I'm back from a supplier of rescue gear to lifeguard stations, harbour crews and volunteer boats. They sell online and ship by parcel. They want a rescue drone that packs small, carries a life ring on a rope to a swimmer, films through a stabilised zoom camera and drops the ring on command. They need 20,000 a year.

- **Ring:** theirs, 720 mm outside, 452 mm inside, 100 mm thick, 1.5 kg, with 13 mm rope eyes near the rim. It hangs at least 1 m below the landing gear.
- **Payload:** 2.7 kg, counting camera, release, rope and ring.
- **Release:** stands a 60 N pull, stays shut without power and lets go within half a second.
- **Flight:** half an hour with the ring. One battery failing must not bring it down.
- **Mass:** under 10 kg with the ring.
- **Size:** within 1.5 m square with propellers turning. Packed, no wider than 650 mm with propellers on. Set up and packed by bare hands.
- **Camera:** steady picture from 20° above the horizon to straight down.
- **Surroundings:** it must sense obstacles on all six sides.
- **Weather:** IP45, salt air, from -10 °C.
- **Landing:** on hard decks, up to 3 g on one side, with the camera fitted.
- **Returns:** they fear loose arms in the parcel, broken propellers and broken legs. A station must be able to change propellers and legs with ordinary keys.

The maker is a general product firm. It has machining, sheet metal, moulding, casting, printing, tube work, finishing and board assembly in house or nearby, and the usual suppliers of motors, bearings, composites, textiles, rubber, optics and electronics.

# The design

**What has to be lifted**

The payload limit is 2.7 kg. If I hold the aircraft with its batteries to 6.3 kg, the worst take-off mass is 9.0 kg, or 88 N. For gusts and a swinging ring I want twice that, so each rotor is sized for 45 N. The other cases are 60 N on the release and a 3 g landing on one leg: 9 × 9.81 × 3 = 265 N.

The 1.5 m square would admit four propellers of about 700 mm, or six of about 450 mm. Six rotors mean six arms, and I can't stack three a side beside the body. The 700 mm propellers would save power, but each blade would reach 331 mm from its pivot and stow badly. I choose four of 533 mm, whose blades reach 248 mm. This gives up some endurance for the folded size.

At 45 N the ideal power is 408 W a rotor. With 65% efficiency that is 630 W, or 1.28 N m at 4,700 rpm, against the motor's 1.3 N m peak. Hovering at 9 kg takes about 0.63 N m on average against 0.7 N m rated, and the front left rotor, nearest the rope, comes close to the full 0.7. Both margins are thin. Each motor is a bought outrunner kit on a die-cast base and bell, with stainless, rubber-sealed 697 and 698 bearings. Lift passes from the bell straight into the larger bearing.

The motors hang under the arm tips. That leaves the tops free for the radio and satellite antennas.

**Arms that fold past each other**

Plug-in arms would fold smallest, but they put 20 A contacts in salt air at every set-up. Hinged arms keep their wires whole. The front arms fold aft and the rear ones forward, so in one plane they would meet. I lean the rear hinges 24°, and the rear arm rises over the front one.

The hinge pin sits 7.5 mm to one side, so the wires pass beside it. A threaded sleeve bridges the joint. It unscrews in 4.5 turns and slides 46 mm along the arm. A disc spring drags on the hinge so that a folded arm doesn't flop while the aircraft stands level.

The tubes are carbon, 24 × 22 mm. The worst section is the cross-pin hole in the front arm: 45 N × 252 mm = 11.3 N m on 330 mm³, or 34 MPa, which the hole's notch about triples. Roots, knuckles and motor seats are die-cast A380, machined only at seats, threads, hinge faces and holes. One root serves all four corners, so its tool makes 80,000 a year.

Each propeller has two moulded blades between aluminium plates. A blade weighs about 25 g with its centre 114 mm out, so at 4,700 rpm it pulls with about 0.7 kN. The 4 mm shoulder screw bears in both plates and sees about 27 MPa of shear.

**Body and batteries**

A frame of carbon plates would need many spacers and a separate cover. At this volume I mould the frame in PA6-GF30, with 2.4 mm walls and 4.2 mm pads behind the arms. The belly closes it to a box with 16 screws, each in a spigoted boss. Nose, deck tray and top cover are PC-ABS.

One large battery would be lighter, but its failure ends the flight. Two 274 Wh packs feed through ideal diodes. Loaded flight takes 1,100 W / 46.2 V = 24 A, and one pack has two 20 A fuses and 40 A contacts, so it can carry the aircraft home gently. It can't supply full thrust. The packs slide in from behind, and one quarter-turn bar locks both. A sensor behind that bar stops the motors arming while it is open.

Six stereo heads look along the six directions. Their processor gives off 6 W into a finned sink. The fan's air runs in its own duct through the nose, so rain that comes in with it stays away from the boards.

**Camera and rope on one bracket**

Both payloads hang from a 3 mm aluminium bracket under the nose, on twist-in ports. If both hung on rubber, 60 N on four damper balls of 2.5 N/mm would sag 6 mm and tilt the picture. So only the camera gets dampers. With its plate and port it weighs about 0.65 kg, and on 10 N/mm it sits near 20 Hz, while the rotors turn at about 55 Hz. The release hangs on four 40 mm standoffs.

A release under the centre of mass would trim better, but the belly beacon and downward stereo head look out there. The rope hangs 140 mm ahead instead. The ring's 14.7 N then shifts 14.7 × 140 / 600 = 3.4 N from the rear rotors to the front ones, and this vanishes when the ring drops. It also hangs 52 mm to the left, which the camera on the right partly balances.

A hook that opens under load needs a latch that resists the load. I use a 4 mm stainless pin across it, which a straight pull can't push out. Over the 9 mm between its bushes, 60 N gives 60 × 9 / 4 = 135 N mm, or 21 MPa. With friction of 0.3 in all, 18 N draws it. At the end of the crank's swing that takes 0.24 N m, against the servo's 0.6 N m. The 62° stroke takes 0.21 s.

The gimbal has three hollow-shaft motors of 0.04 N m. If 0.5 kg sits 5 mm off an axis it needs 0.025 N m. The roll motor hangs behind the pan axis to balance the camera ahead of it.

**Legs**

The struts are carbon, 22 × 20 mm, splayed 22°. A 265 N landing bends one by 24 N m at its upper pin hole, or 89 MPa. A plate behind each socket and a tie across the frame take the spreading moment. The feet stand 270 mm below the frame's middle. The camera's furthest corner reaches 240 mm with roll level, which leaves 30 mm.

**Wiring, building and service**

Each arm carries its supply pair, signal wires and antenna leads, with slack at the hinge. It is wired and run on the bench before it is pinned to its root. In the motor, the bell's shaft is pressed into the lower bearing first, with a tube anvil behind the inner ring through the empty upper seat. The upper bearing follows, so no press force passes through the balls.

Frame boards go in from below, then nose, deck, cover and belly. Payloads, legs, propellers and packs come last. A propeller comes off with two screws. A leg comes off with its hand-turned collar.

**Check against the brief**

- **Ring clearance:** met. In hover its rim hangs 1.27 m below the feet, and 1.22 m with the rope trailing 14°, against 1 m.
- **Payload:** to be tested at the full 2.7 kg, where the front left motor runs near its rated torque. Camera 0.56, release 0.23, ring 1.5 and rope under 0.1 kg make about 2.4 kg.
- **Release:** missed on staying shut without power. Only friction and the servo's gears keep the pin from creeping under a swinging rope, so a spring must push it shut. The pin's bent tail gives a spring no flat seat, and the servo's arm swings close beside it. The tail's shape, the spring's seat and its force have to be worked out. At the end of the swing the servo has 0.6 - 0.24 = 0.36 N m left for it, or 0.36 N m / 13.6 mm = 26 N. 60 N at the pin (21 MPa, where 304 stainless yields at about 200) and the 0.21 s stroke (against 0.5 s) are met by calculation, the stroke without a spring. The rest of the load path and the drop itself are to be tested.
- **Half an hour:** missed in service. 548 Wh / 1,100 W is 30 minutes to empty packs, and a 20% reserve leaves 24. Keeping that reserve means hovering on 548 × 0.8 / 0.5 = 877 W, with propellers of about 533 × 1,100 / 877 = 670 mm, longer arms and stronger motors: the torque would rise to 0.63 × 670 / 533 = 0.79 N m, past the 0.7 rated. Whether that stays light enough, packs within 650 mm and keeps the picture steady at the lower rotor speed must be checked first. Does the buyer want that, or 24 minutes?
- **One battery lost:** to be tested. One pack's current is enough for gentle flight only. Above 40 A a gust could blow the last fuses, so the flight controller then caps the total at 36 A. That is 36 × 46.2 = 1,660 W, against the 1,100 W of loaded flight. The cells' rating must cover those 36 A, or 6C, and isn't stated yet.
- **Mass:** met, about 8.7 kg with ring and rope, against 10.
- **Open size:** met, about 1.27 × 1.13 m, against 1.5 m square.
- **Folded width:** estimated at 580 mm, to be tested. The blades are turned in by hand.
- **Bare hands:** no step needs a tool, but turning the sleeves with cold, wet hands is to be tested.
- **Camera angles:** met in hover, 30° up to past straight down. With the nose more than 10° down, 20° up is missed, so the tilt needs more range. Steadiness is to be tested.
- **Obstacles:** all six sides are covered, but the hanging ring stands in the lower head's view. The vision software must mask it. To be tested.
- **IP45:** missed by the whole aircraft, because the air duct and motors are open. It can hold only for the electronics' rooms, which is to be tested. Does the buyer accept that, or must those openings be screened? Salt would shorten the life of shielded steel bearings, so the motors have stainless ones with rubber seals. The windings have a thin resin coat that leaves their cooling gaps open, and the fan's coils are potted. The blades' pivots, outer screws and hinge springs are blackened steel and would rust: they must become stainless or be coated.
- **Cold:** to be tested. A 20 W heater warms 1.2 kg of cells by about 1 °C a minute.
- **Landing:** to be tested. The strut's 89 MPa becomes about 270 at the hole's notch, and the tube's strength isn't stated yet. The camera's 30 mm leaves out what legs and dampers give. Both must be worked out, and skid, collar, socket and tie need a drop test.
- **Parcel:** missed by the hinges alone. With the case on its side, an arm's tip of about 0.35 kg at 287 mm pulls with 1 N m. The disc spring's 270 N drags with 0.6 N m only at a dry friction of about 0.3, and the shims are greased. So the parcel needs a foam tray with a slot for each folded arm, which isn't drawn yet. It must take the full 1 N m, which is 3.5 N at the tip, and keep blows off blades and legs. Drops in the parcel are to be tested. Above 100 Wh a pack ships as Class 9 dangerous goods, so UN 38.3 tests and a carrier must be arranged.
- **Changing propellers and legs:** met. The propeller's screws need fresh threadlocker each time.

The nut ring behind each arm root holds the whole arm on a thin plate. At 2.5 mm I estimate that it would yield at about 53 N of lift, against 45 N. Over people I need half as much again, 68 N, so its plate is 3.5 mm thick: 53 × (3.5 / 2.5)² = 104 N. The belly's spigots, the leg collar's wall, the squeeze of the foam seals and the packs' sealing also need early samples.

The model that follows has neither the spring for the release pin nor the larger propellers, the wider tilt range, the rustproof steel parts, the screens or the foam tray. The aircraft can't go on sale until the spring, tilt range, rustproof parts and tray are in and the buyer has decided on the flight time and the open duct and motors.

design.py (build123d, millimetres) builds the pieces and their assembly, and ends with product, the parts list, where each made piece names the folder of its shop programs. Its other words: bodies: what moves as one, the first standing still; joins: how the copies of a body hold; joints: a tree, each at 0 in the pose drawn; stops: copies that meet at the end of a range; loops: pins that close a linkage; followers: pushed along until they touch; cables: drawn only; order: each copy with the way it comes from, and how far; show: about six seconds of the product at work; stands: false if it is held, hung or bolted down; along: threaded on before the wire is fixed; yearly: how many are made in a year; spec: the ratings, loads, sizes and flows of such a product; drives: what moves each axis; tools: tool points with their payload; balances: it walks, flies, swims or balances; harnesses: wires and cables with their ends, holds and runs, cut to length. Part 1 of 4:

FILE: design.py
"""Folding rescue quadcopter with a gimbal camera, a rope release and a life ring.

Airframe sizes run from the middle of the centre frame: x forward, y left, z up.
"""
import math
from functools import cache

from build123d import *


def tan(degrees):
    return math.tan(math.radians(degrees))


def polar(radius, degrees):
    return radius * math.cos(math.radians(degrees)), radius * math.sin(math.radians(degrees))


def pairs(*points):
    """Each point and its twin on the other side of the centre line."""
    return [(x, side * y) for x, y in points for side in (1, -1)]


def corners(dx, dy, x=0):
    return pairs((x + dx, dy), (x - dx, dy))


def both(*left):
    """A symmetric outline from its left half, front to back, as (x, y, corner radius)."""
    return [*left, *((x, -y, r) for x, y, r in reversed(left))]


def rect(x0, x1, y0, y1, r=0):
    return [(x1, y1, r), (x0, y1, r), (x0, y0, r), (x1, y0, r)]


UP, DOWN, FORE, AFT, LEFT, RIGHT = (0, 0, 1), (0, 0, -1), (1, 0, 0), (-1, 0, 0), (0, 1, 0), (0, -1, 0)
SIDES = (1, -1)

# Shells, boards and their screws
WALL, BOARD_T = 1.6, 1.6
BOSS_D, PILOT_D, CLEAR_D, WELL_D = 4.6, 1.75, 2.5, 4.8  # for 2.2 mm tapping screws
GASKET_T, GASKET_GAP, GASKET_W = 2, 1.3, 3.2  # closed-cell foam, squeezed 35%
PAD_T, PAD_GAP = 1.2, 1  # thermal pads
LEAD_GROMMET, LARGE_GROMMET, POST_GROMMET = (6, 4, 1.5, 9, 1.5), (10, 7, 1.5, 14, 2), (12, 8, 1.5, 16, 2)  # hole, bore, panel, flange, its thickness
SHAFT_PRESS, METAL_PRESS, GLUE = 0.005, 0.01, 0.1  # interference of bearings, thickness of a bond
TAP_DRILL = {2: 1.6, 2.5: 2.05, 3: 2.5, 4: 3.3}
CROSS_PIN_D = 3  # a bonded pin clocks each tube joint and backs up its glue

# Centre frame and belly
NOSE_X, TAIL_X, SIDE_Y = 132, -140, 68
FRAME_LOW, FRAME_TOP, CEILING, BELLY_Z = -18, 24, 22, -25
FRAME_WALL, PAD_WALL, RIB_LOW, FLANGE_T = 2.4, 4.2, -3, 5
FRONT_ROOT, REAR_ROOT, ROOT_Z = (111, 55), (-120, 53), 3
FRONT_HEADING, REAR_HEADING, DIHEDRAL, CANT = 59, 127, 2, 4
FRONT_REACH, REAR_REACH = 365, 301  # from the frame to the rotor axis
BELLY_SCREWS = [(123, 0), (-131, 0), *pairs((123, 17), (-131, 22), *((x, 59.5) for x in (59, 43, -28, -56, -84)))]
BELLY_SPIGOT = 1.5  # each boss stands this deep in the belly, which so closes the frame to a torsion box
MOUNT_SCREWS = [(56, 0), *pairs((118, 31))]
TIES, ANCHOR_REACH, ANCHOR_Z = [*pairs((87, 27.5), (-92.5, 30.5), (38, 45.5)), (-52, -45.5)], 8, 3.5  # cable ties
ANCHORS = [(x, y + math.copysign(ANCHOR_REACH, y)) for x, y in TIES]
PACK_RISER, TRUNK_RISER = (70, 25), (76, 52)  # cable windows between frame, nose and deck
OUTLETS, OUTLET_D, OUTLET_TAIL, ELBOW = pairs((20.5, 44)), 10, 12, (24, 15.5)  # M8 sockets (IEC 61076-2-104) for the payload leads, and their angled plugs

# Nose and sensor deck
NOSE_FOOT = both((130.5, 42, 7), (89.5, 66.6, 7), (47.8, 66.6, 3))
NOSE_HEAD = both((137, 43, 7), (95, 68.2, 7), (46.2, 68.2, 3))
DECK = both((140, 44.5, 9), (96, 71, 9), (43, 71, 8), (26, 60, 10), (-127, 60, 8), (-138, 49, 8))
CROWN = rect(-122, 72, -45, 45, 14)
DECK_LOW, DECK_SEAM, DECK_TOP, CROWN_TOP = 114, 127, 141, 144
DECK_FLOOR = DECK_LOW + WALL
DECK_SCREWS = pairs((112, 46), (12, 49), (-118, 49))
TAB_X, TAB_Y, TAB_RISE = 58, 29, 6  # screws that hold the nose
PILOT_CAMERA_Z, PILOT_CAMERA_PITCH, SERVICE_PORT = 46, 26, (80, 98)
BASELINE, HEAD_EARS, EAR_DEPTH, EAR = 56, 78, 4.5, 5  # stereo heads
SIDE_HEAD_X, TOP_HEAD_X, BELLY_HEAD_X, HEAD_INSET = -50, -104, -64, WALL + 1.4
BEACON_X, BUTTON_X = -38, -76

# Boards and cooling: length, width, place and screws, all
POWER_SIZE, POWER_X, POWER_HOLES = (88, 80), -16, corners(40, 36)
RADIO_SIZE, RADIO_X, RADIO_HOLES = (52, 60), -92, corners(22.5, 26.5)
FLIGHT_SIZE, FLIGHT_X, FLIGHT_HOLES = (60, 50), -57, corners(26.5, 21.5)
VISION_SIZE, VISION_X, VISION_HOLES = (84, 76), 72, corners(38.5, 34.5)
FRAME_BOARD_Z, DECK_BOARD_Z = 16, 119
SINK_X, SINK_SIZE, SINK_BASE, FIN_LOW, PEDESTAL = 88, (56, 52), 3.5, 98, (24, 2)
FAN_PITCH, SINK_SCREWS, FAN_LEAD = 32, corners(16, 22, SINK_X), (121, 12)
DUCT, DUCT_LOW, BAFFLE_T = both((145, 72, 0), (100, 72, 0), (96, 41, 3), (55, 41, 4)), 77.5, 1

# Battery bay
PACK_SIZE, PACK_WALL, PACK_X, PACK_Y, PACK_Z = (170, 66, 85), 1.8, -40.2, 43.5, 69
TONGUE_H, MONITOR_X, MONITOR_SIZE, CELLS_X = 44.8, 72, (62, 66), (-82, 52)
TONGUES, KEY_POST = (6.4, 3), (6, 2.4)  # lower and upper tongue, and place and size of the socket's post: a pack goes in one way up only
SOCKET_GASKET_T = 3.5
SPINE_X, SPINE_W, SPINE_SCREWS = (-125, 45), 20, (-102, -49, 24)
LOCK_X, LOCK_SINK, DETENT_R, SOCKET_PITCH = -125.5, 2, 7, 33
LOCK_MAGNET, LOCK_LEAD = polar(DETENT_R, 310), (-116, -7.5)  # a Hall switch reports the bar shut
BLADE_CONTACTS, BLADE_HOLES, CELL_PADS = (-9, -3, 0, 3, 9), (3, 1, 1, 1, 3), (0, -26)

# Arms
TUBE_D, TUBE_BORE = 24, 22
ROOT_L, ROOT_W, ROOT_SCREWS, SPIGOT_D, NUT_RING_T = 78, 21.3, corners(17.5, 8.6), 28.8, 5
FOLDS, ROOT_BEVEL, REAR_ROLL = (113, 120), 56, 24  # the rear hinge leans, so that its arm folds over the front one
PIN_D, PIN_Y, EAR_R, FORK_W, FORK_DEPTH = 5, 7.5, 5, 12, 10.3
HINGE_SHIM_T, FOLD_SPRING_H = 0.5, 0.6  # a disc spring presses with 270 N: 0.6 N m of friction keeps the arm folded
TONGUE = (HINGE_SHIM_T - FORK_W / 2, FORK_W / 2 - FOLD_SPRING_H - HINGE_SHIM_T)
LOCK_THREAD, LOCK_PITCH, SEAT_D, KNUCKLE_D = 33, 2, 30.4, 27.2  # M33 x 2
SLEEVE_X, SHOULDER_X, TUBE_X, KNUCKLE_L, SLEEVE_TRAVEL = (-26, 29), 26, 14, 44, 46
SEAL_X, SEAL_W, SEAL_ROOT = 22, 2.2, 27.2  # groove for a 27 x 1.5 O-ring, squeezed 20%: it seals the sleeve and keeps it from unscrewing
SEAL_LAND, SEAL_RAMP = 29.4, (16.5, 18.5)  # the ring clears the sleeve's thread and seat, and enters its bore over a 14 degree ramp
KNUCKLE_PIN_X, SEAT_PIN_X = 35, -47
WIRE_WAY = both((1.5, 10, 2), (-6, 10, 6), (-11, 4, 6))

# Arm tips: x outward from the rotor axis, z from the tube's axis
TIP = both((36, 20.5, 16), (-32, 20.5, 8))
TIP_LOW, TIP_FLOOR, TIP_RIM, TIP_TOP, TIP_SOCKET = -28, -26, 15, 20.5, (-60, -33.5)
TIP_SCREWS, MOTOR_SCREWS = pairs((-7, 15.6)), [polar(13.5, a) for a in (45, 135, 225, 315)]
ESC_Z, ESC_HOLES, PHASE_X = -23, pairs((1.5, 11.5)), -25
ESC = both((32, 7, 2), (23, 17, 2), (-2, 17, 1), (-2, 11.5, 1.5), (-12, 11.5, 1.5), (-12, 17, 1), (-21.8, 17, 1))
BRIDGE_X, ESC_PAD, ARM_LAMP = -11.6, (6, 12.6), (28.8, -0.5)
ESC_PADS = [(BRIDGE_X + side * 6.3, 0) for side in SIDES]  # one under each row of switches
LEAD_D, LEAD_PITCH, LEAD_TOP, LEAD_WINDOW = 2.3, 3.8, -24.6, rect(PHASE_X - 3, PHASE_X + 3, -7, 7, 2.5)  # the motor's leads
TIP_ANCHOR = (-26.2, 11.5, -5)  # cable tie at the tube's mouth
LENS_X, LENS_D, FIN_X, FIN_TOP, POD_X, POD_D, POD_SEAM, POD_TOP = 37, 14, 21, 86, 14, 46, 36, 71

# Rotor drive: z downward from the motor's mounting face
MOTOR_D, STATOR_D, STATOR_BORE, STATOR_Z, SLOTS, POLES = 66, 60, 36, (7, 16), 24, 28
UPPER_BEARING, LOWER_BEARING, UPPER_Z, LOWER_Z = (7, 17, 5, 10.2), (8, 19, 6, 11.5), 4, 15  # 697 and 698
HUB_Z = LOWER_Z + LOWER_BEARING[2]
RING_BORE, RING_Z, BELL_Z = 63.6, (5, 20), (17, 31)
PROPELLER_D, PIVOT_R, HUB_SCREW_R, HUB_T, HUB_GAP, BLADE_ROOT_T, WASHER_T = 533, 19, 10.5, 2, 6, 4.5, 0.8
SHIM_T = 0.2  # under each blade's friction spring
PIVOT_D, PIVOT_HEAD, SPACER_D, SPACER_BORE, SPACER_SPIGOT = 4, (7, 3), 6, 3.2, (4.4, 1.7)
NECK_L = 1.5  # a washer spans the shoulder screw's neck, so that the nut is all on the thread
SPRING_H = HUB_GAP - WASHER_T - BLADE_ROOT_T - SHIM_T
PIVOTS, HUB_SCREWS = [(PIVOT_R, 0), (-PIVOT_R, 0)], pairs((0, HUB_SCREW_R))
BLADE = [  # from the pivot: station, leading edge, trailing edge, pitch angle, thickness, edge land, rise
    (3, 8, -8, 0, 4.1, 3.2, 0), (15, 8.5, -8.5, 1, 4.1, 2.8, 0), (29, 12, -13, 13, 4.1, 1.7, 0),
    (46, 17, -22, 24, 3.9, 1, 0.4), (66, 20, -28, 25, 3.6, 0.8, 1), (95, 20, -28, 19.5, 3.1, 0.8, 2.2),
    (130, 17, -25, 15, 2.6, 0.8, 4), (170, 13, -21, 12, 2.1, 0.8, 6.2), (208, 8, -17, 10, 1.7, 0.8, 8.5),
    (233, 3, -14.5, 9, 1.4, 0.8, 10), (PROPELLER_D / 2 - PIVOT_R, -4, -12, 8.5, 1.2, 0.8, 11)]
BLADE_FOLD = 115

# Legs: z up the strut, from the socket
LEG_TOP, SPLAY, LEG_L, STRUT_D, SKID_D, SKID_L = (5, 96, -18), 22, 260, 22, 16, 318
LEG_THREAD, LEG_MOUTH, STRUT_TOP, TEE_FLOOR, FERRULE_D, FERRULE_L = 30, -14, 20, 11, 27.4, 10  # M30 x 2
LEG_SCREWS, LEG_EAR = [(dx, z) for dx in (20, -20) for z in (-8, 13)], (23.8, 14.2)
LEG_PLATE_L, LEG_PLATE_T, LEG_TIE_T, LEG_TIE_SCREWS = 48, 4.5, 2, corners(4.5, 55)  # a tie across the frame takes the legs' spreading moment
COLLAR_GAP = 1.6  # a 22 x 2 O-ring, squeezed 20%, keeps the collar tight

# Payload mount: the release hangs stiffly from the bracket, the camera on dampers; ports count z from the top of their plates
PLATE_T, MOUNT_Z, PORT_Y, PORT_Z, RELEASE_PORT_X, CAMERA_PORT_X = 2.5, -27, 70, -68, 116, 126
DAMPER_H, DAMPER_NECK, DAMPER_HEAD_T, STANDOFFS, STANDOFF_L = 15, 8.5, 2.5, corners(25, 25), 40
DAMPERS, RAIL_Y, MOUNT_X = [(x, y - PORT_Y) for x, y in pairs((180, 32), (34, 32))], (23, 41), (25, 189)
BRACKET_T, KNEES, BEND_R = 3, (167, 134, 66, 46), 4.5  # where the bracket's rails bend
PORT_SCREWS, PORT_HOLE, CAP_SCREWS = [polar(23.5, a) for a in (0, 120, 240)], 37, [(19, 0), (-19, 0)]
PLUG_LOW, PLUG_SCREWS, BAYONET_TURN = -9, corners(13.5, 13.5), 40

# Gimbal
GIMBAL_MOTOR_D, GIMBAL_MOTOR_H, GIMBAL_BORE, GIMBAL_PITCH, LEAD_R = 32, 16, 7, 7, 11
GIMBAL_SCREWS = corners(GIMBAL_PITCH, GIMBAL_PITCH)
PAN_Z, BARREL_L, ROLL_X, ROLL_DROP, TILT_X, YOKE_Y, TILT = -20, 13, -79, 78, 89, 39, 13  # arm and roll motor balance the camera about the pan axis
SLIP_RING_Z = (PAN_Z + 3, PAN_Z - 12, PAN_Z - GIMBAL_MOTOR_H + 1)  # a capsule in the pan shaft: top, parting, foot
CAMERA, CAMERA_W, ZOOM_W = both((44, 31, 9), (-54, 31, 12)), 36, 15
CAMERA_SCREWS, ZOOM_SCREWS = pairs((34, 21), (-43, 20)), [(22, 0), (-26, 0)]
YOKE_SCREWS, YOKE_TAB = [(TILT_X - 22, YOKE_Y + BARREL_L / 2), (34, YOKE_Y + BARREL_L / 2), (BARREL_L / 2, 20)], (3, 10, 10.5)
IDLER_BEARING = (5, 11, 5, 6.9)  # 685

# Rope release: its section lies in y and z
SLOT_Z = -56
RELEASE = [(27, -10, 6), (-33, -10, 6), (-33, -80, 6), (-21, -80, 4), (-21, SLOT_Z, 3), (-14, SLOT_Z, 3), (-14, -80, 4), (52, -80, 6), (52, -40, 8)]
RELEASE_X, GROMMET_Z = (-27, 29), PLUG_LOW - 1.35
LID_SCREWS, LID_BOSSES = [(-27, -21), (-27, -46), (-4.5, -74), (38, -74), (27.5, -20)], (180, 180, 270, 270, 40)  # and the way from each to its wall
SERVO_AT, SERVO_SCREWS, CRANK_R, CRANK_SWING = (3, 10.1, -58), corners(24.75, 5, 10.1), 10, 31
HOOK = (23.5, -17.5, SERVO_AT[2] - CRANK_R)  # where the rope's link hangs on the pin
RELEASE_PIN_D, PIN_TIP_Y, PIN_TAIL_X, PIN_BEND_R = 4, -25, 14, 4
PIN_BUSH, BUSH_Y = (5.5, 10), (-13, -32)  # the pin slides on PTFE
PIN_TAIL_Y = SERVO_AT[1] - CRANK_R * tan(CRANK_SWING)

# Life ring
BUOY_D, BUOY_BORE, BUOY_T, EYE_R, BAND_W, BANDS = 720, 452, 100, 343, 52, (45, -45, -135)
HANG, TRAIL, ROPE_D, LINK_R, FLYING_HEIGHT = 1767, 14, 8, 13, 2213
KNOTS = (170, HANG - BUOY_D / 2 - 70)  # below the pin


def rounded_corners(points, z, inset):
    """For each corner of an outline drawn in by inset: the corner, its radius, and its arc's start, middle and end."""
    spots, runs = [Vector(p[0], p[1], z) for p in points], []
    for k, spot in enumerate(spots):
        a, b = (spot - spots[k - 1]).normalized(), (spots[(k + 1) % len(spots)] - spot).normalized()
        turn = math.atan2(a.cross(b).Z, a.dot(b))
        inward = Vector(-a.Y - b.Y, a.X + b.X).normalized()
        corner = spot + inward * (inset / math.cos(turn / 2))
        r = max(points[k][2] - inset * math.copysign(1, turn), 0.3) if points[k][2:] and points[k][2] else 0
        lead, sag = r * abs(math.tan(turn / 2)), math.copysign(r / math.cos(turn / 2) - r, turn)
        runs.append((corner, r, corner - a * lead, corner + inward * sag, corner + b * lead))
    return runs


def drawn_in(points, inset):
    return [(corner.X, corner.Y, r) for corner, r, *_ in rounded_corners(points, 0, inset)]


def outline(points, z=0, inset=0, plane=Plane.XY):
    """A face from an anticlockwise list of (x, y) or (x, y, corner radius), drawn in by inset."""
    runs, edges = rounded_corners(points, z, inset), []
    for k, (_, r, start, middle, end) in enumerate(runs):
        edges.append(Edge.make_line(runs[k - 1][-1], start))
        if r:
            edges.append(Edge.make_three_point_arc(start, middle, end))
    return plane * Face(Wire(edges))


def sections(points, *levels, plane=Plane.XY):
    """The outline at each (height, inset), for a drafted loft."""
    return [outline(points, z, inset, plane) for z, inset in levels]


def prism(points, *levels, plane=Plane.XY):
    return Solid.make_loft([face.outer_wire() for face in sections(points, *levels, plane=plane)], ruled=True)


def half(*points):
    """A half section (radius, z), to be revolved about z."""
    return outline(points, plane=Plane.XZ)


def post(at, along, d, length, draft=0.5):
    """A boss or core pin that starts at its root and is d across at its tip."""
    plane = Plane(at, z_dir=along)
    if not draft:
        return Solid.make_cylinder(d / 2, length, plane)
    return Solid.make_cone(d / 2 + length * tan(draft), d / 2, length, plane)


def rod(at, along, d, length):
    return post(at, along, d, length, 0)


def cut(shapes):
    add(shapes, mode=Mode.SUBTRACT)


def hole(at, along, d, depth, **more):
    return {"at": tuple(at), "along": tuple(along), "d": d, "depth": depth, **more}


def tapped(at, along, size, length):
    return hole(at, along, TAP_DRILL[size], length + 1.5, tap=size, tap_depth=length)


def cross_hole(at, along):
    """For a cross pin whose middle lies at this place."""
    return hole(Vector(at) - Vector(along) * 15, along, CROSS_PIN_D + GLUE, 30)


def drilled(h):
    """A drilled hole with its point; a thread stands at its major diameter."""
    r, depth = h["d"] / 2, h["depth"]
    wide, reach = h.get("tap", h.get("ream", 0)) / 2, h.get("tap_depth", depth - 0.5)
    mouth = [(wide, 0), (wide, reach), (r, reach)] if wide else [(r, 0)]
    return Solid.revolve(half((0, 0), *mouth, (r, depth), (0, depth + 0.6 * r)), 360, Axis.Z).moved(Plane(h["at"], z_dir=h["along"]).location)


def drill(holes):
    cut([drilled(h) for h in holes])


def screw_bosses(points, root, tip):
    """Bosses along z for 2.2 mm tapping screws."""
    way, back = (UP, DOWN) if tip > root else (DOWN, UP)
    add([post((x, y, root), way, BOSS_D, abs(tip - root)) for x, y in points])
    cut([post((x, y, tip), back, PILOT_D - 0.05, 5.8) for x, y in points])


def screw_wells(points, face, tip):
    """Hollow bosses along z that sink the screws' heads under the outer face."""
    way, depth = (UP if tip > face else DOWN), abs(tip - face)
    add([post((x, y, face + 0.5 * way[2]), way, WELL_D + 2.4, depth - 0.5) for x, y in points])
    cut([post((x, y, face), way, WELL_D, depth - WALL) + rod((x, y, face), way, CLEAR_D, depth) for x, y in points])


def point(place, x=0, y=0, z=0):
    return [round(v, 4) for v in (place * Pos(x, y, z)).position]


def heading(place, way=UP):
    return [round(v, 6) for v in (place * Pos(*way)).position - place.position]


def facing(at, way, across):
    return Plane(at, x_dir=across, z_dir=way).location


FLIP = Rot(180, 0, 0)

# Front left, front right, rear left, rear right: root, side, heading, reach, hinge roll, cant, turning sense, rotor angle
ARMS = [(FRONT_ROOT, 1, FRONT_HEADING, FRONT_REACH, 0, -CANT, -1, -38), (FRONT_ROOT, -1, FRONT_HEADING, FRONT_REACH, 180, CANT, 1, 128),
        (REAR_ROOT, 1, REAR_HEADING, REAR_REACH, 180 - REAR_ROLL, CANT, 1, 42), (REAR_ROOT, -1, REAR_HEADING, REAR_REACH, REAR_ROLL, -CANT, -1, 176)]
AXES = [Pos(x, side * y, ROOT_Z) * Rot(0, 0, side * angle) * Rot(0, -DIHEDRAL, 0) for (x, y), side, angle, *_ in ARMS]
HINGES = [axis * Pos(ROOT_L, 0, 0) * Rot(arm[4], 0, 0) for axis, arm in zip(AXES, ARMS)]
TIPS = [axis * Pos(arm[3], 0, 0) * Rot(arm[5], 0, 0) for axis, arm in zip(AXES, ARMS)]
MOTORS = [tip * Pos(0, 0, TIP_LOW) * FLIP for tip in TIPS]
ROTORS = [motor * Rot(0, 0, -arm[7]) for motor, arm in zip(MOTORS, ARMS)]
SENSE = [arm[6] for arm in ARMS]
ROOT_SEATS = [hinge * facing((FLANGE_T - ROOT_L, y, z), FORE, LEFT) for hinge in HINGES for y, z in ROOT_SCREWS]
LEG_SIDES = [Pos(LEG_TOP[0], 0, 0) * Rot(0, 0, turn) for turn in (0, 180)]
LEG_AXIS, LEG_WALL = Pos(0, *LEG_TOP[1:]) * Rot(SPLAY, 0, 0), Pos(0, SIDE_Y, ROOT_Z) * Rot(DIHEDRAL, 0, 0)
LEGS = [side * LEG_AXIS for side in LEG_SIDES]
LEG_SEATS = [side * LEG_WALL * facing((dx, FLANGE_T, z - ROOT_Z), LEFT, FORE) for side in LEG_SIDES for dx, z in LEG_SCREWS]


def nose_wall(way, across, z):
    """A place on the outside of one of the nose's leaning walls: z points out, y up."""
    corner, axis = {FORE: (0, 0), LEFT: (2, 1), AFT: (2, 0), RIGHT: (3, 1)}[way]
    foot, slope = NOSE_FOOT[corner][axis], (NOSE_HEAD[corner][axis] - NOSE_FOOT[corner][axis]) / (DECK_LOW - FRAME_TOP)
    out = foot + slope * (z - FRAME_TOP)
    return facing((across, out, z) if axis else (out, across, z), (way[0], way[1], -slope * way[axis]), (-way[1], way[0], 0))


TABS = [(LEFT, TAB_X), (RIGHT, TAB_X), (FORE, TAB_Y), (FORE, -TAB_Y)]
LOW_TABS = [nose_wall(way, across, FRAME_TOP + TAB_RISE) for way, across in TABS]
HIGH_TABS = [nose_wall(way, across, DECK_LOW - TAB_RISE) for way, across in TABS]
SOCKETS = [nose_wall(AFT, side * PACK_Y, PACK_Z) for side in SIDES]
PILOT_CAMERA, SERVICE = nose_wall(FORE, 0, PILOT_CAMERA_Z), nose_wall(RIGHT, *SERVICE_PORT)
HEADS = [facing((DECK[0][0] - HEAD_INSET, 0, DECK_SEAM), FORE, LEFT), facing((DECK[5][0] + HEAD_INSET, 0, DECK_SEAM), AFT, RIGHT),
         facing((SIDE_HEAD_X, DECK[4][1] - HEAD_INSET, DECK_SEAM), LEFT, AFT), facing((SIDE_HEAD_X, HEAD_INSET - DECK[4][1], DECK_SEAM), RIGHT, FORE),
         facing((TOP_HEAD_X, 0, CROWN_TOP - HEAD_INSET), UP, LEFT), facing((BELLY_HEAD_X, 0, BELLY_Z + HEAD_INSET), DOWN, LEFT)]
EARS = [[point(head, side * HEAD_EARS / 2, 0, -EAR_DEPTH) for side in SIDES] for head in HEADS]


# ---------------------------------------------------------------- body

def hull_plan(pad=0):
    """The frame's outline at the arms' height; each corner is cut square to its arm."""
    points = []
    for (x, y), angle, end in ((FRONT_ROOT, FRONT_HEADING, NOSE_X), (REAR_ROOT, REAR_HEADING, TAIL_X)):
        x, y = x - polar(pad, angle)[0], y - polar(pad, angle)[1]
        points += [(end, y - (end - x) / tan(angle), 8), (x - (SIDE_Y - y) * tan(angle), SIDE_Y, 8)][::1 if end > 0 else -1]
    return both(*points)


def hull_level(z, inset=0):
    return z, (z - ROOT_Z) * tan(DIHEDRAL) + inset


def nose_tabs(seats, root, tip):
    """Tabs that stand inside the nose's walls and take its screws."""
    tabs = []
    for seat, (way, _) in zip(seats, TABS):
        lean = -heading(seat)[2]
        face = lean * (root - point(seat)[2]) - 0.06
        plane = Plane((*point(seat, z=-WALL)[:2], 0), x_dir=way)
        tabs.append(prism(rect(face - 5.5, face, -5, 5, 1), (root, 0), (tip, max(lean * (root - tip), 0.1)), plane=plane))
    return tabs


def pack_rails(root, tip, tongue):
    return [prism(rect(-120, 42, y - 0.7, y + 0.7, 0.6), (root, 0), (tip, 0.1)) for y in [side * PACK_Y + flank * (tongue / 2 + 0.9) for side in SIDES for flank in SIDES]]


def frame_holes():
    holes = [hole(point(hinge, 1 - ROOT_L), heading(hinge, AFT), SPIGOT_D + 0.2, PAD_WALL + 1.5) for hinge in HINGES]
    holes += [hole(point(seat, z=1 - FLANGE_T), heading(seat, DOWN), 3.4, PAD_WALL + 1.5) for seat in ROOT_SEATS + LEG_SEATS]
    return holes + [hole(point(seat, z=-1), heading(seat, DOWN), PILOT_D, 7.5) for seat in LOW_TABS]


def boss_webs(points, low):
    """Ribs that tie tall bosses to the nearest wall, down to the level low."""
    webs = [rect(*sorted((x, NOSE_X - 1.6 if x > 0 else TAIL_X + 1.6)), y - 0.65, y + 0.65) if abs(y) < 40 else
            rect(x - 0.65, x + 0.65, *sorted((y, math.copysign(SIDE_Y - 1.6, y)))) for x, y in points]
    return [prism(web, (CEILING + 0.3, (low - CEILING) * tan(0.55)), (low, 0)) for web in webs]


@cache
def frame_moulding():
    with BuildPart() as frame:
        loft(sections(hull_plan(), hull_level(FRAME_LOW), hull_level(FRAME_TOP)), ruled=True)
        loft(sections(hull_plan(PAD_WALL - FRAME_WALL), hull_level(FRAME_LOW, FRAME_WALL), hull_level(CEILING, FRAME_WALL)), ruled=True, mode=Mode.SUBTRACT)
        edge = LEG_PLATE_L / 2 + 1.7
        pad = prism(rect(-edge - 2, edge + 2, -PAD_WALL, -1), (-30, 0), (30, 0), plane=Plane(LEG_WALL)) & prism(rect(-edge, edge, 0, 2 * SIDE_Y), (FRAME_LOW + 1.5, 0), (CEILING + 1, 0))
        gussets = [Solid.make_loft([outline(rect(dx - 0.7, dx + 0.7, SIDE_Y - 5, SIDE_Y - 0.8), FRAME_LOW + 1).wire(),
                                    outline(rect(dx - 1.2, dx + 1.2, SIDE_Y - 14, SIDE_Y - 2), CEILING + 0.5).wire()], ruled=True) for dx in (edge, -edge)]
        add([side * pad.fuse(*gussets) for side in LEG_SIDES])  # behind the leg sockets
        ribs = [(x, SIDE_Y - 2.5) for x in (-84, -42, LEG_TOP[0] - edge, 43)] + [(96, 60)]
        add([prism(rect(x - 0.7, x + 0.7, -reach, reach), (CEILING + 0.3, 0), (CEILING - 2.5, 0.08)) for x, reach in ribs])
        add(boss_webs(BELLY_SCREWS + MOUNT_SCREWS[1:], FRAME_LOW + BELLY_SPIGOT + 0.3) + boss_webs(MOUNT_SCREWS[:1], RIB_LOW))
        add(pack_rails(FRAME_TOP, FRAME_TOP + 2, TONGUES[0]) + nose_tabs(LOW_TABS, FRAME_TOP, FRAME_TOP + TAB_RISE + 4))
        screw_bosses(BELLY_SCREWS, CEILING, FRAME_LOW)
        screw_bosses([(POWER_X + x, y) for x, y in POWER_HOLES] + [(RADIO_X + x, y) for x, y in RADIO_HOLES], CEILING, FRAME_BOARD_Z)
        screw_bosses([ear[:2] for ear in EARS[5]], CEILING, EARS[5][0][2] + EAR / 2)
        screw_bosses(ANCHORS, CEILING, ANCHOR_Z)
        add([post((x, y, CEILING), DOWN, POST_GROMMET[1] + 0.6, CEILING - MOUNT_Z) for x, y in MOUNT_SCREWS])
        cut([post((x, y, FRAME_TOP), DOWN, 4.4, FRAME_TOP - MOUNT_Z - 11.5) for x, y in MOUNT_SCREWS] + [rod((x, y, MOUNT_Z), UP, 5, 9.5) for x, y in MOUNT_SCREWS])  # M4 heat-set inserts
        windows = [prism(rect(x - 11, x + 11, y - w, y + w, 4), (CEILING, 0), (FRAME_TOP, 0.05)) for riser, w in ((PACK_RISER, 14), (TRUNK_RISER, 7)) for x, y in pairs(riser)]
        cut(windows + [rod((x, 0, FRAME_TOP), DOWN, 3.2, FRAME_TOP - CEILING) for x in SPINE_SCREWS])
    return frame.part


def make_centre_frame():
    with BuildPart() as frame:
        add(frame_moulding())
        drill(frame_holes())
    return frame.part


def head_windows(head):
    """Openings for a stereo head's two lenses and its ranger."""
    plane = Plane(head)
    lenses = [post(point(head, side * BASELINE / 2, 0, 6), heading(head, DOWN), 10.4, 6, 2) for side in SIDES]
    return lenses + [prism([(10.5, 0), (10.2, 4.2, 2), (-10.2, 4.2, 2), (-10.5, 0), (-10.2, -4.2, 2), (10.2, -4.2, 2)], (0, 0), (6, -0.2), plane=plane)]


def belly_levels(wall=0):
    rim = hull_level(FRAME_LOW)[1] + wall
    return (FRAME_LOW - GASKET_GAP, rim), (FRAME_LOW - 3 + wall / 2, rim + 0.1), (BELLY_Z + wall, rim + 6 - wall / 2)


def make_belly_shell():
    with BuildPart() as belly:
        loft(sections(hull_plan(), *belly_levels()), ruled=True)
        loft(sections(hull_plan(), *belly_levels(WALL)), ruled=True, mode=Mode.SUBTRACT)
        for x in (-100, -15, 35):
            loft(sections(rect(x - 0.75, x + 0.75, -58, 58), (BELLY_Z + 1, 0), (BELLY_Z + 4.5, 0.06)), ruled=True)
        screw_wells(BELLY_SCREWS, BELLY_Z, FRAME_LOW)
        add([post((x, y, FRAME_LOW), UP, WELL_D + 2.2, BELLY_SPIGOT, 2) for x, y in BELLY_SCREWS])
        cut([post((x, y, FRAME_LOW + BELLY_SPIGOT), DOWN, BOSS_D + 0.2, BELLY_SPIGOT, 3) for x, y in BELLY_SCREWS])
        cut([rod((x, y, BELLY_Z), UP, POST_GROMMET[0], WALL) for x, y in MOUNT_SCREWS])
        cut([rod((x, y, BELLY_Z), UP, OUTLET_D + 0.2, WALL) for x, y in OUTLETS])
        cut(rod((POWER_X, 0, BELLY_Z), UP, 12 + 2 * GLUE, 5))
        cut(head_windows(HEADS[5]))
    return belly.part


def gasket(outer, inner, holes=(), thickness=GASKET_T):
    with BuildPart() as seal:
        extrude(outline(outer), amount=thickness)
        extrude(outline(inner), amount=thickness, mode=Mode.SUBTRACT)
        for x, y, d in holes:
            cut(rod((x, y, 0), UP, d, thickness))
    return seal.part


BELLY_GASKET = [drawn_in(hull_plan(), hull_level(FRAME_LOW, inset)[1]) for inset in (0, GASKET_W)]


def make_belly_gasket():
    return gasket(*BELLY_GASKET)


HEAD_GASKET = (rect(-36.3, 36.3, -8.2, 8.2, 4), rect(-10.1, 10.1, -4.1, 4.1, 2), [(side * BASELINE / 2, 0, 10) for side in SIDES])


def make_head_gasket():
    return gasket(*HEAD_GASKET)


SOCKET_GASKET = (rect(-22.5, 22.5, -8.8, 8.8, 6), rect(-19.3, 19.3, -5.6, 5.6, 3), (), SOCKET_GASKET_T)


def make_socket_gasket():
    """The pack's face squeezes it round the live blades."""
    return gasket(*SOCKET_GASKET)


def nose_body(inset=0):
    return Solid.make_loft([outline(NOSE_FOOT, FRAME_TOP, inset).outer_wire(), outline(NOSE_HEAD, DECK_LOW, inset).outer_wire()], ruled=True)


def nose_windows():
    """The nose's openings, by the way that each looks."""
    def bore(seat, way, d, dx=0):
        return post(Vector(point(seat, dx)) + Vector(way) * 10, -Vector(way), d, 13.5)

    windows = {way: [] for way in (FORE, AFT, LEFT, RIGHT)}
    for seat, (way, _) in zip(LOW_TABS + HIGH_TABS, TABS * 2):
        windows[way].append(bore(seat, way, CLEAR_D + 0.1))
    windows[FORE] += [bore(PILOT_CAMERA, FORE, 14.8), *(bore(PILOT_CAMERA, FORE, 2.5, side * PILOT_CAMERA_PITCH / 2) for side in SIDES)]
    windows[FORE] += [prism(rect(-28, 28, z, z + 3, 1.2), (125, 0), (145, -0.3), plane=Plane.YZ) for z in (80, 85.5, 91)]  # air inlet
    windows[RIGHT].append(bore(SERVICE, RIGHT, 13.3))
    for side, way, socket in zip(SIDES, (LEFT, RIGHT), SOCKETS):
        windows[way] += [prism(rect(103, 127, z, z + 3, 1.2), (-side * 40, 0), (-side * 78, -0.5), plane=Plane.XZ) for z in (98.5, 103.5, 108.5)]  # air outlet
        windows[AFT] += [bore(socket, AFT, 2.8, dx * SOCKET_PITCH / 2) for dx in SIDES]
        windows[AFT].append(prism(rect(side * PACK_Y - 13.3, side * PACK_Y + 13.3, PACK_Z - 5.3, PACK_Z + 5.3, 1), (50, 0), (37, -0.2), plane=Plane.YZ))
    return windows


def make_nose_shell():
    with BuildPart() as nose:
        add(nose_body())
        cut(nose_body(WALL))
        for windows in nose_windows().values():
            cut(windows)
    return nose.part


def duct_body(wall=0):
    return prism(DUCT, (DUCT_LOW + wall, 0.4 + wall), (DECK_LOW, wall))


def make_air_duct():
    """A tub between the vents that keeps the cooling air, and the rain in it, from the wiring."""
    with BuildPart() as duct:
        add(duct_body())
        cut(duct_body(WALL))
        add(nose_body(WALL + GLUE), mode=Mode.INTERSECT)
    return duct.part


BAFFLE = both((133.8, 41.7, 5), (100.9, 61.4, 1), (97.9, 38.8, 5.2), (57.2, 38.8, 2))
BAFFLE_HOLES = [(SINK_X, 0, 35.5), (FAN_LEAD[0] - 1, FAN_LEAD[1], 8), *((x, y, 3.4) for x, y in corners(FAN_PITCH / 2, FAN_PITCH / 2, SINK_X))]


def make_air_baffle():
    """Parts the duct's inlet from its outlets."""
    return flat_plate(BAFFLE, BAFFLE_HOLES, BAFFLE_T)


def tray_levels(wall=0):
    return (DECK_LOW + wall, 2.2 + 0.6 * wall), (DECK_LOW + 4 + 0.3 * wall, 0.3 + wall), (DECK_SEAM, wall)


def tray_pilots():
    return [(way, post(Vector(point(seat, z=-4)) + Vector(way) * 14, -Vector(way), PILOT_D - 0.05, 18.5)) for seat, (way, _) in zip(HIGH_TABS, TABS)]


DECK_BOARD_SCREWS = [(FLIGHT_X + x, y) for x, y in FLIGHT_HOLES] + [(VISION_X + x, y) for x, y in VISION_HOLES]


def make_deck_tray():
    with BuildPart() as tray:
        loft(sections(DECK, *tray_levels()), ruled=True)
        loft(sections(DECK, (DECK_SEAM, 0.85), (DECK_SEAM + 1, 0.9)), ruled=True)  # labyrinth lip
        loft(sections(DECK, *tray_levels(WALL), (DECK_SEAM + 1, WALL - 0.02)), ruled=True, mode=Mode.SUBTRACT)
        add(pack_rails(DECK_LOW, DECK_LOW - 2, TONGUES[1]) + nose_tabs(HIGH_TABS, DECK_LOW, DECK_LOW - TAB_RISE - 4))
        add([post((x, y, DECK_LOW), DOWN, BOSS_D, 1.8, 3) for x, y in DECK_BOARD_SCREWS])
        screw_bosses(DECK_BOARD_SCREWS, DECK_FLOOR, DECK_BOARD_Z)
        screw_bosses(DECK_SCREWS, DECK_FLOOR, DECK_TOP - 4)
        screw_bosses([ear[:2] for ears in EARS[:4] for ear in ears], DECK_FLOOR, DECK_SEAM - EAR / 2)
        screw_bosses([ear[:2] for ear in EARS[4]], DECK_FLOOR, EARS[4][0][2] - EAR / 2)
        cut([rod((x, 0, DECK_LOW), UP, 3.2, WALL) for x in SPINE_SCREWS] + [rod((x, y, DECK_LOW), UP, 3.4, WALL) for x, y in SINK_SCREWS])
        cut([rod((*FAN_LEAD, DECK_LOW), UP, LEAD_GROMMET[0], WALL), rod((*LOCK_LEAD, DECK_LOW), UP, 3, WALL)])
        windows = [rect(x - 13, x + 13, y - 8, y + 8, 4) for x, y in pairs(TRUNK_RISER)]
        windows.append(rect(SINK_X - PEDESTAL[0] / 2 - 0.3, SINK_X + PEDESTAL[0] / 2 + 0.3, -SINK_SIZE[1] / 2 - 0.4, SINK_SIZE[1] / 2 + 0.4, 0.4))
        extrude([outline(window, DECK_LOW) for window in windows], amount=WALL, mode=Mode.SUBTRACT)
        cut([window for head in HEADS[:4] for window in head_windows(head)])
    return tray.part


def cover_body(wall=0):
    skirt = prism(DECK, (DECK_SEAM, wall), (DECK_TOP - 6 - 0.4 * wall, 0.3 + wall), (DECK_TOP - wall, 5 + wall / 2))
    return skirt + prism(CROWN, (DECK_TOP - wall, 0.3 * wall), (CROWN_TOP - wall, 5 + 0.3 * wall))


def make_top_cover():
    with BuildPart() as cover:
        add(cover_body())
        cut(cover_body(WALL))
        loft(sections(DECK, (DECK_SEAM, 0.7), (DECK_SEAM + 1.2, 0.76)), ruled=True, mode=Mode.SUBTRACT)
        screw_wells(DECK_SCREWS, DECK_TOP, DECK_TOP - 4)
        cut([rod((x, 0, CROWN_TOP), DOWN, 12 + 2 * GLUE, WALL) for x in (BEACON_X, BUTTON_X)])
        cut([window for head in HEADS[:5] for window in head_windows(head)])
    return cover.part


def beacon_lens(board):
    """A dome with a light pipe that ends just over the lamp, on a board so far below it."""
    with BuildPart() as lens:
        revolve(half((0, 1.6 - board), (1.7, 1.6 - board), (2.1, 2.6), (4.3, 2), (4.6, -WALL), (6, -WALL), (6, 0), (8.5, 0), (8.45, 1), (7.5, 3, 2), (3, 4.6, 6), (0, 4.6)), Axis.Z)
    return lens.part


def make_top_beacon_lens():
    return beacon_lens(CROWN_TOP - DECK_BOARD_Z - BOARD_T)


def make_belly_beacon_lens():
    return beacon_lens(FRAME_BOARD_Z - BOARD_T - BELLY_Z)


def make_power_button():
    reach = CROWN_TOP - DECK_BOARD_Z - BOARD_T - 3.1
    with BuildPart() as button:  # a sealing key whose stem ends 0.6 over the switch
        revolve(half((0, -reach), (2.2, -reach), (2.8, 0.6), (4.8, 0.6), (5, -WALL), (5.9, -WALL), (6, 0), (9, 0), (8.9, 1.4, 0.6), (0, 1.4)), Axis.Z)
    return button.part


def spine_cores():
    """The holes that open upward, downward and aft."""
    pivot = rod((LOCK_X - 10, 0, PACK_Z), FORE, 5, 19.5 + LOCK_SINK) + rod((LOCK_X - 10, 0, PACK_Z), FORE, 5.3, 10 + LOCK_SINK)
    seat = [pivot, rod((LOCK_X - 10, 0, PACK_Z - DETENT_R), FORE, 4 + GLUE, 15)]  # M4 insert, ball plunger
    return {AFT: seat, UP: [post((x, 0, DECK_LOW + 10), DOWN, 2.25, 19) for x in SPINE_SCREWS],
            DOWN: [post((x, 0, FRAME_TOP - 10), UP, 2.25, 19) for x in SPINE_SCREWS]}


LOCK_SEAT = rect(-9, 9, -11, 11, 3)


def make_bay_spine():
    side_view, w = rect(*SPINE_X, FRAME_TOP, DECK_LOW, 3), SPINE_W / 2
    with BuildPart() as spine:
        loft(sections(side_view, (-w, 0.1), (0, 0), (w, 0.1), plane=Plane.XZ), ruled=True)
        for side in SIDES:
            loft(sections(side_view, (side * 0.9, 1.9), (side * w, 1.7), plane=Plane.XZ), ruled=True, mode=Mode.SUBTRACT)
        extrude([outline(rect(x, x + 40, PACK_Z - 24, PACK_Z + 24, 10), plane=Plane.XZ) for x in (-106, -58, -10)], amount=2, both=True, mode=Mode.SUBTRACT)
        add([rod((x, 0, z), way, 6.4, 10.5) for x in SPINE_SCREWS for z, way in ((FRAME_TOP + 0.5, UP), (DECK_LOW - 0.5, DOWN))])
        add([rod((SPINE_X[0] + 0.5, 0, PACK_Z), FORE, 9, 10.5 + LOCK_SINK), rod((SPINE_X[0] + 0.5, 0, PACK_Z - DETENT_R), FORE, 7, 6)])
        loft(sections(LOCK_SEAT, (SPINE_X[0] + 0.5, 0), (LOCK_X, 0.1), plane=Plane((0, 0, PACK_Z), LEFT, FORE)), ruled=True)
        extrude(outline(rect(-3, 3, DETENT_R - 1.3, DETENT_R + 1, 1.1), LOCK_X, plane=Plane((0, 0, PACK_Z), LEFT, FORE)), amount=-2)  # the lock's stop lug
        cut(prism(rect(LOCK_LEAD[0] - 2, LOCK_LEAD[0] + 2, DECK_LOW - 4, DECK_LOW + 1), (-LOCK_LEAD[1] - 2, 0), (w, -0.2), plane=Plane.XZ))  # way for the sensor's lead
        for cores in spine_cores().values():
            cut(cores)
    return spine.part


def make_lock_bar():
    wings = both((24, 5, 4), (0, 8, 20), (-24, 5, 4))
    with BuildPart() as bar:
        revolve(half((0, 0.1), (9.8, 0.1), (9.7, 3.9, 1), (0, 3.9)), Axis.Z)
        loft(sections(wings, (0.1, 0), (11, 0.3), (12, 1.3)), ruled=True)
        for x in (16, -16):
            loft(sections(rect(x - 5.5, x + 5.5, -3.2, 3.2, 2), (0.1, 0), (9.8, 0.3)), ruled=True, mode=Mode.SUBTRACT)
        loft(sections(rect(-8.5, 8.5, -5, 5, 3), (3.9, 0.2), (12, 0)), ruled=True, mode=Mode.SUBTRACT)
        Hole(2.6)
        with BuildSketch():  # quarter-turn track for the stop lug
            SlotArc(Edge.make_three_point_arc(*(polar(DETENT_R, angle) for angle in (-12.8, 45, 102.8))), 3)
        extrude(amount=2.4, mode=Mode.SUBTRACT)
        cut([post((*polar(DETENT_R, angle), 0.1), UP, 0.4, 1, 45) for angle in (180, 270)])  # detents
        cut(rod((*LOCK_MAGNET, 0), UP, 3 + GLUE, 2.3))
    return bar.part


PACK = rect(-PACK_SIZE[0] / 2, PACK_SIZE[0] / 2, -PACK_SIZE[2] / 2, PACK_SIZE[2] / 2, 8)


def pack_levels(wall=0):
    return (0, wall), (PACK_SIZE[1] / 2 - 6 - 0.4 * wall, 0.5 + wall), (PACK_SIZE[1] / 2 - wall, 6 + 0.4 * wall)


def pack_notch():
    return prism(rect(PACK_SIZE[0] / 2 - 4, PACK_SIZE[0] / 2 + 2, -5.2, 5.2), (0, 0), (13.1, 0.12))


def pack_shell(up):
    """Half a pack's case, with its top toward up along y; a left and a right one are welded rim to rim."""
    side, floor = PACK_SIZE[1] / 2, PACK_SIZE[1] / 2 - PACK_WALL
    with BuildPart() as shell:
        loft(sections(PACK, *pack_levels()), ruled=True)
        for way, width in zip((-up, up), TONGUES):  # tongues for the rails
            tongue = [(way * x, way * y, r) for x, y, r in ((76, 40, 0), (75, TONGUE_H, 1), (-75, TONGUE_H, 1), (-76, 40, 0))]
            loft(sections(tongue, (0, 0), (width / 2, 0.04)), ruled=True)
        loft(sections(PACK, *pack_levels(PACK_WALL)), ruled=True, mode=Mode.SUBTRACT)
        for x0, x1 in ((-75, -2), (2, 75)):  # side panels
            loft(sections(rect(x0, x1, -32.5, 32.5, 3), (side - 0.3, 0.3), (side, 0)), ruled=True, mode=Mode.SUBTRACT)
        slot = rect(MONITOR_X - 0.1, MONITOR_X + BOARD_T + 0.1, -MONITOR_SIZE[1] / 2 - 0.2, MONITOR_SIZE[1] / 2 + 0.2)
        loft(sections(slot, (floor + 0.3, -1.65), (floor - 2.8, -1.6)), ruled=True)
        loft(sections(slot, (floor, 0), (floor - 2.8, -0.05)), ruled=True, mode=Mode.SUBTRACT)
        add([post((x, y, side), DOWN, 4.2, side) & prism(PACK, *pack_levels(0.5)) for x, y in corners(60, 39.4)])
        add([rod((x, 39.4, 0), DOWN, 1.5, 2) for x in (60, -60)])  # locating pins and their holes
        cut([rod((x, -39.4, 0), UP, 1.7, 2.6) for x in (60, -60)])
        cut(pack_notch())
    return shell.part


def make_pack_shell_right():
    return pack_shell(1)


def make_pack_shell_left():
    return pack_shell(-1)


def sink_section():
    """The heat sink's extruded section in x and z; two stout fins take the screws."""
    w, root, points = SINK_SIZE[0] / 2, DECK_LOW - SINK_BASE, []
    for x in (-w + 0.9, -22.5, -FAN_PITCH / 2, -8.4, -2.8, 2.8, 8.4, FAN_PITCH / 2, 22.5, w - 0.9):
        base, tip = (2.6, 2.5) if abs(x) == FAN_PITCH / 2 else (0.9, 0.6)
        points += [(x - base, root), (x - tip, FIN_LOW), (x + tip, FIN_LOW), (x + base, root)]
    step = PEDESTAL[0] / 2
    points += [(w, DECK_LOW), (step, DECK_LOW), (step, DECK_LOW + PEDESTAL[1]), (-step, DECK_LOW + PEDESTAL[1]), (-step, DECK_LOW), (-w, DECK_LOW)]
    return [(SINK_X + x, z) for x, z in points]


def sink_holes():
    return [tapped((x, y, DECK_LOW), DOWN, 3, 7.5) for x, y in SINK_SCREWS] + [tapped((x, y, FIN_LOW), UP, 3, 7) for x, y in corners(FAN_PITCH / 2, FAN_PITCH / 2, SINK_X)]


def make_heat_sink():
    with BuildPart() as sink:
        extrude(outline(sink_section(), plane=Plane.XZ), amount=SINK_SIZE[1] / 2, both=True)
        drill(sink_holes())
    return sink.part


def board_plan(size):
    return rect(-size[0] / 2, size[0] / 2, -size[1] / 2, size[1] / 2, 2)


def bare_board(points, holes, d=2.4, wire_holes=()):
    return flat_plate(points, [*((x, y, d) for x, y in holes), *wire_holes], BOARD_T)


def make_power_board():
    return bare_board(board_plan(POWER_SIZE), POWER_HOLES)


def make_radio_board():
    return bare_board(board_plan(RADIO_SIZE), RADIO_HOLES)


def make_flight_controller():
    return bare_board(board_plan(FLIGHT_SIZE), FLIGHT_HOLES)


def make_vision_board():
    return bare_board(board_plan(VISION_SIZE), VISION_HOLES)


def make_pack_monitor():
    return bare_board(board_plan(MONITOR_SIZE), [], wire_holes=[*((x, 0, d) for x, d in zip(BLADE_CONTACTS, BLADE_HOLES)), *((CELL_PADS[0] + 6 * side, CELL_PADS[1], 3) for side in SIDES)])


def make_speed_controller():
    return bare_board(ESC, ESC_HOLES, 2.7)


# ---------------------------------------------------------------- arms

def hinge_relief(way, bevel):
    """What is cut from a hinge half that lies toward way along x: it leaves butt face, round ear and folding stop."""
    slope, ear = tan(bevel), PIN_Y + EAR_R
    plan = [(0, -20), (-way * 20, -20), (-way * 20, 20), (way * (20 - PIN_Y) * slope, 20), (way * (EAR_R + 0.3) * slope, ear + 0.3), (0, ear)]
    return prism(plan, (-20, 0), (20, 0)) - rod((0, PIN_Y, -20), UP, 2 * EAR_R, 40)

def pin_hole(d):
    return [hole((0, PIN_Y, 16), DOWN, 4.8, 32, ream=d)]


ROOT_TURNED = [(EAR_R + 1, SEAT_D / 2), (-14, SEAT_D / 2), (-15.3, LOCK_THREAD / 2), (-30, LOCK_THREAD / 2)]
ROOT_PIN_HOLE, KNUCKLE_HOLES = pin_hole(PIN_D - 0.02), [*pin_hole(PIN_D + 0.04), cross_hole((KNUCKLE_PIN_X, 0, 0), DOWN)]


@cache
def root_casting():
    def four_ways(*quarter):
        return [(side * y, side * z, r) for side in SIDES for y, z, r in ((ROOT_W, 0, 0), *quarter, *((-y, z, r) for y, z, r in reversed(quarter)))]

    flange, gussets = four_ways((ROOT_W - 0.3, 12, 3.4), (7, 17, 6)), four_ways((ROOT_W - 0.3, 4.4, 1.5), (13.4, 5, 0), (12.8, 14.2, 2), (7, 16.9, 6))
    face = FLANGE_T - ROOT_L + ROOT_SCREWS[0][1] * tan(0.55)
    with BuildPart() as root:
        revolve(outline([(-ROOT_L - 2.5, 0), (EAR_R + 1, 0), (EAR_R + 1, 15.6), (-12, 16), (-14, 17), (-26, 17), (-29, 14.6), (-ROOT_L, 16), (-ROOT_L, SPIGOT_D / 2),
                         (-ROOT_L - 2, SPIGOT_D / 2 - 0.05), (-ROOT_L - 2.5, SPIGOT_D / 2 - 0.3)]), Axis.X)
        add(prism(flange, (-ROOT_L, 0), (face + 1, 0), plane=Plane.YZ) & prism(rect(-ROOT_L - 1, face, -25, 25), *((z, abs(z) * tan(0.55)) for z in (-20, 0, 20))))
        loft([*sections(gussets, (-ROOT_L, 0), (10 - ROOT_L, 0), plane=Plane.YZ), outline([(0.6 * y, 0.6 * z, 0.6 * r) for y, z, r in gussets], 34 - ROOT_L, plane=Plane.YZ)], ruled=True)
        revolve(outline([(-ROOT_L - 2.5, 0), (-6.2, 0), (-6.2, 10.4, 1), (-10, 12.1, 2), (-ROOT_L - 2.5, 13.2)]), Axis.X, mode=Mode.SUBTRACT)
        cut(hinge_relief(-1, ROOT_BEVEL))
        loft(sections(WIRE_WAY, (-13, 0.4), (EAR_R + 1, -0.3), plane=Plane.YZ), ruled=True, mode=Mode.SUBTRACT)
        loft(sections(rect(0, 20, 0.7 - FORK_W / 2, FORK_W / 2 - 0.7), (0.4 - FORK_DEPTH, 0.1), (EAR_R + 1, -0.4), plane=Plane.YZ), ruled=True, mode=Mode.SUBTRACT)
    return root.part


def root_holes():
    return ROOT_PIN_HOLE + [hole((-ROOT_L, y, z), FORE, 3.4, FLANGE_T + 1) for y, z in ROOT_SCREWS]


def turned_off(profile):
    """The half section, about x, of all that lies outside a turned profile (x, radius)."""
    return outline([*profile, (profile[-1][0], 25), (profile[0][0], 25)])


def make_hinge_root():
    with BuildPart() as root:
        add(root_casting())
        revolve(turned_off(ROOT_TURNED), Axis.X, mode=Mode.SUBTRACT)
        extrude(outline(rect(-FORK_DEPTH, 10, 0, 20)), amount=FORK_W / 2, both=True, mode=Mode.SUBTRACT)
        drill(root_holes())
    return root.part


NUT_RING = both((21, 12.1, 3.5), (12.8, 12.1, 1.5), (7, 17.6, 12), (-7, 17.6, 12), (-12.8, 12.1, 1.5), (-21, 12.1, 3.5))
NUT_RING_HOLES = [tapped((y, z, 0), UP, 3, NUT_RING_T + 1.5) for y, z in ROOT_SCREWS]


@cache
def nut_ring_casting():
    with BuildPart() as nut:
        loft(sections(NUT_RING, (0, 0), (3.5, 0.14)), ruled=True)
        add([post((y, z, 2), UP, 6.4, NUT_RING_T - 2, 2) for y, z in ROOT_SCREWS])
        add(post((0, 0, 0), DOWN, SPIGOT_D - 0.2, 1.4, 4))  # pilot
        cut(post((0, 0, 3.5), DOWN, 25.8, 4.9, 3))
    return nut.part


def make_nut_ring():
    """Takes the root screws behind the frame's wall."""
    with BuildPart() as nut:
        add(nut_ring_casting())
        drill(NUT_RING_HOLES)
    return nut.part


KNUCKLE_TAIL = [(KNUCKLE_L, KNUCKLE_D / 2 - 0.6), (KNUCKLE_L - 1.5, KNUCKLE_D / 2), (SHOULDER_X, KNUCKLE_D / 2), (SHOULDER_X, SEAL_LAND / 2),
                (SEAL_RAMP[0], SEAL_LAND / 2), (SEAL_RAMP[0] - 1, SEAT_D / 2)]
KNUCKLE_BORE = [(KNUCKLE_L, TUBE_D / 2 + 0.4), (KNUCKLE_L - 0.6, TUBE_D / 2 + GLUE), (TUBE_X, TUBE_D / 2 + GLUE)]


def cheek_depth(fold):
    """The tongue's cheeks reach back to where the folding stop begins."""
    return round((EAR_R + 0.3) * tan(fold - ROOT_BEVEL) + 0.35, 1)


@cache
def knuckle_casting(fold):
    with BuildPart() as knuckle:
        revolve(outline([(-EAR_R - 1, 0), (TUBE_X - 1, 0), (TUBE_X - 1, 11.05), (KNUCKLE_L + 0.5, 11.8), (KNUCKLE_L + 0.5, 14), (SHOULDER_X + 0.5, 14.35),
                         (SHOULDER_X + 0.5, 16.1), (-EAR_R - 1, 15.5)]), Axis.X)
        cut(hinge_relief(1, fold - ROOT_BEVEL))
        loft(sections(WIRE_WAY, (TUBE_X - 1, 0.5), (-EAR_R - 1, -0.1), plane=Plane.YZ), ruled=True, mode=Mode.SUBTRACT)
        for z0, z1 in ((TONGUE[1] + 0.7, 20), (-1.3, 0.7), (-20, TONGUE[0] - 0.7)):  # the cheeks, and a slot that cores the tongue
            loft(sections(rect(0.2, 20, z0, z1), (cheek_depth(fold) - 0.4, 0.1), (-EAR_R - 1, -0.4), plane=Plane.YZ), ruled=True, mode=Mode.SUBTRACT)
    return knuckle.part


CHEEK_Y = -0.5


def machined_knuckle(fold):
    with BuildPart() as knuckle:
        add(knuckle_casting(fold))
        revolve(turned_off([(SEAL_X + side * SEAL_W / 2, SEAL_ROOT / 2) for side in SIDES]), Axis.X, mode=Mode.SUBTRACT)
        revolve(turned_off([*KNUCKLE_TAIL, (-EAR_R - 1, SEAT_D / 2)]), Axis.X, mode=Mode.SUBTRACT)
        revolve(outline([*KNUCKLE_BORE, (TUBE_X, 0), (KNUCKLE_L + 1, 0), (KNUCKLE_L + 1, 20), (KNUCKLE_L, 20)]), Axis.X, mode=Mode.SUBTRACT)
        for z in TONGUE:
            extrude(outline(rect(-10, cheek_depth(fold), CHEEK_Y, 20), z), amount=math.copysign(15, z), mode=Mode.SUBTRACT)
        drill(KNUCKLE_HOLES)
    return knuckle.part


def make_front_knuckle():
    return machined_knuckle(FOLDS[0])


def make_rear_knuckle():
    return machined_knuckle(FOLDS[1])


SEAL_BORE = [(d + 0.2, x - SLEEVE_X[0]) for d, x in zip((SEAT_D, SEAL_LAND), SEAL_RAMP)]
SLEEVE = (LOCK_THREAD, SEAT_D + 0.2, KNUCKLE_D + 0.3, SLEEVE_X[1] - SLEEVE_X[0])  # thread, bore, lip, length
COLLAR = (LEG_THREAD, FERRULE_D + 0.2, STRUT_D + 0.8, FERRULE_L - LEG_MOUTH + COLLAR_GAP + 3)
NUT_THREAD_L, NUT_RELIEF_L, NUT_LIP_L = 9, 4, 3


def nut_moulding(thread, bore, lip, length):
    """A ribbed union nut along z from its mouth, before it is bored and threaded."""
    outside = thread / 2 + 2.4
    with BuildPart() as nut:
        revolve(half((0, 0), (outside, 0), (outside - length * tan(0.7), length, 1.2), (0, length)), Axis.Z)
        add([post((*polar(outside - 0.6, angle), 0), UP, 2.2, 0.75 * length, 1) for angle in range(0, 360, 30)])
        revolve(half((0, 0), (bore / 2 - 0.2, 0), (bore / 2 - 0.2 - length * tan(0.6), length - NUT_LIP_L - 0.4), (lip / 2 - 0.4, length - NUT_LIP_L - 0.4),
                     (lip / 2 - 0.5, length), (0, length)), Axis.Z, mode=Mode.SUBTRACT)
    return nut.part


def nut_bore(bore, lip, length, ramp):
    """Diameters and depths behind the thread's relief."""
    return [*ramp, (ramp[-1][0] if ramp else bore, length - NUT_LIP_L), (lip, length - NUT_LIP_L), (lip, length)]


def union_nut(thread, bore, lip, length, ramp=()):
    relief = NUT_THREAD_L + NUT_RELIEF_L
    with BuildPart() as nut:
        add(nut_moulding(thread, bore, lip, length))
        revolve(half((0, 0), (thread / 2, 0), (thread / 2, NUT_THREAD_L), (thread / 2 + 0.2, NUT_THREAD_L), (thread / 2 + 0.2, relief), (bore / 2, relief),
                     *((d / 2, z) for d, z in nut_bore(bore, lip, length, ramp)), (0, length)), Axis.Z, mode=Mode.SUBTRACT)
    return nut.part


def make_lock_sleeve():
    return union_nut(*SLEEVE, SEAL_BORE)


def make_leg_collar():
    return union_nut(*COLLAR)
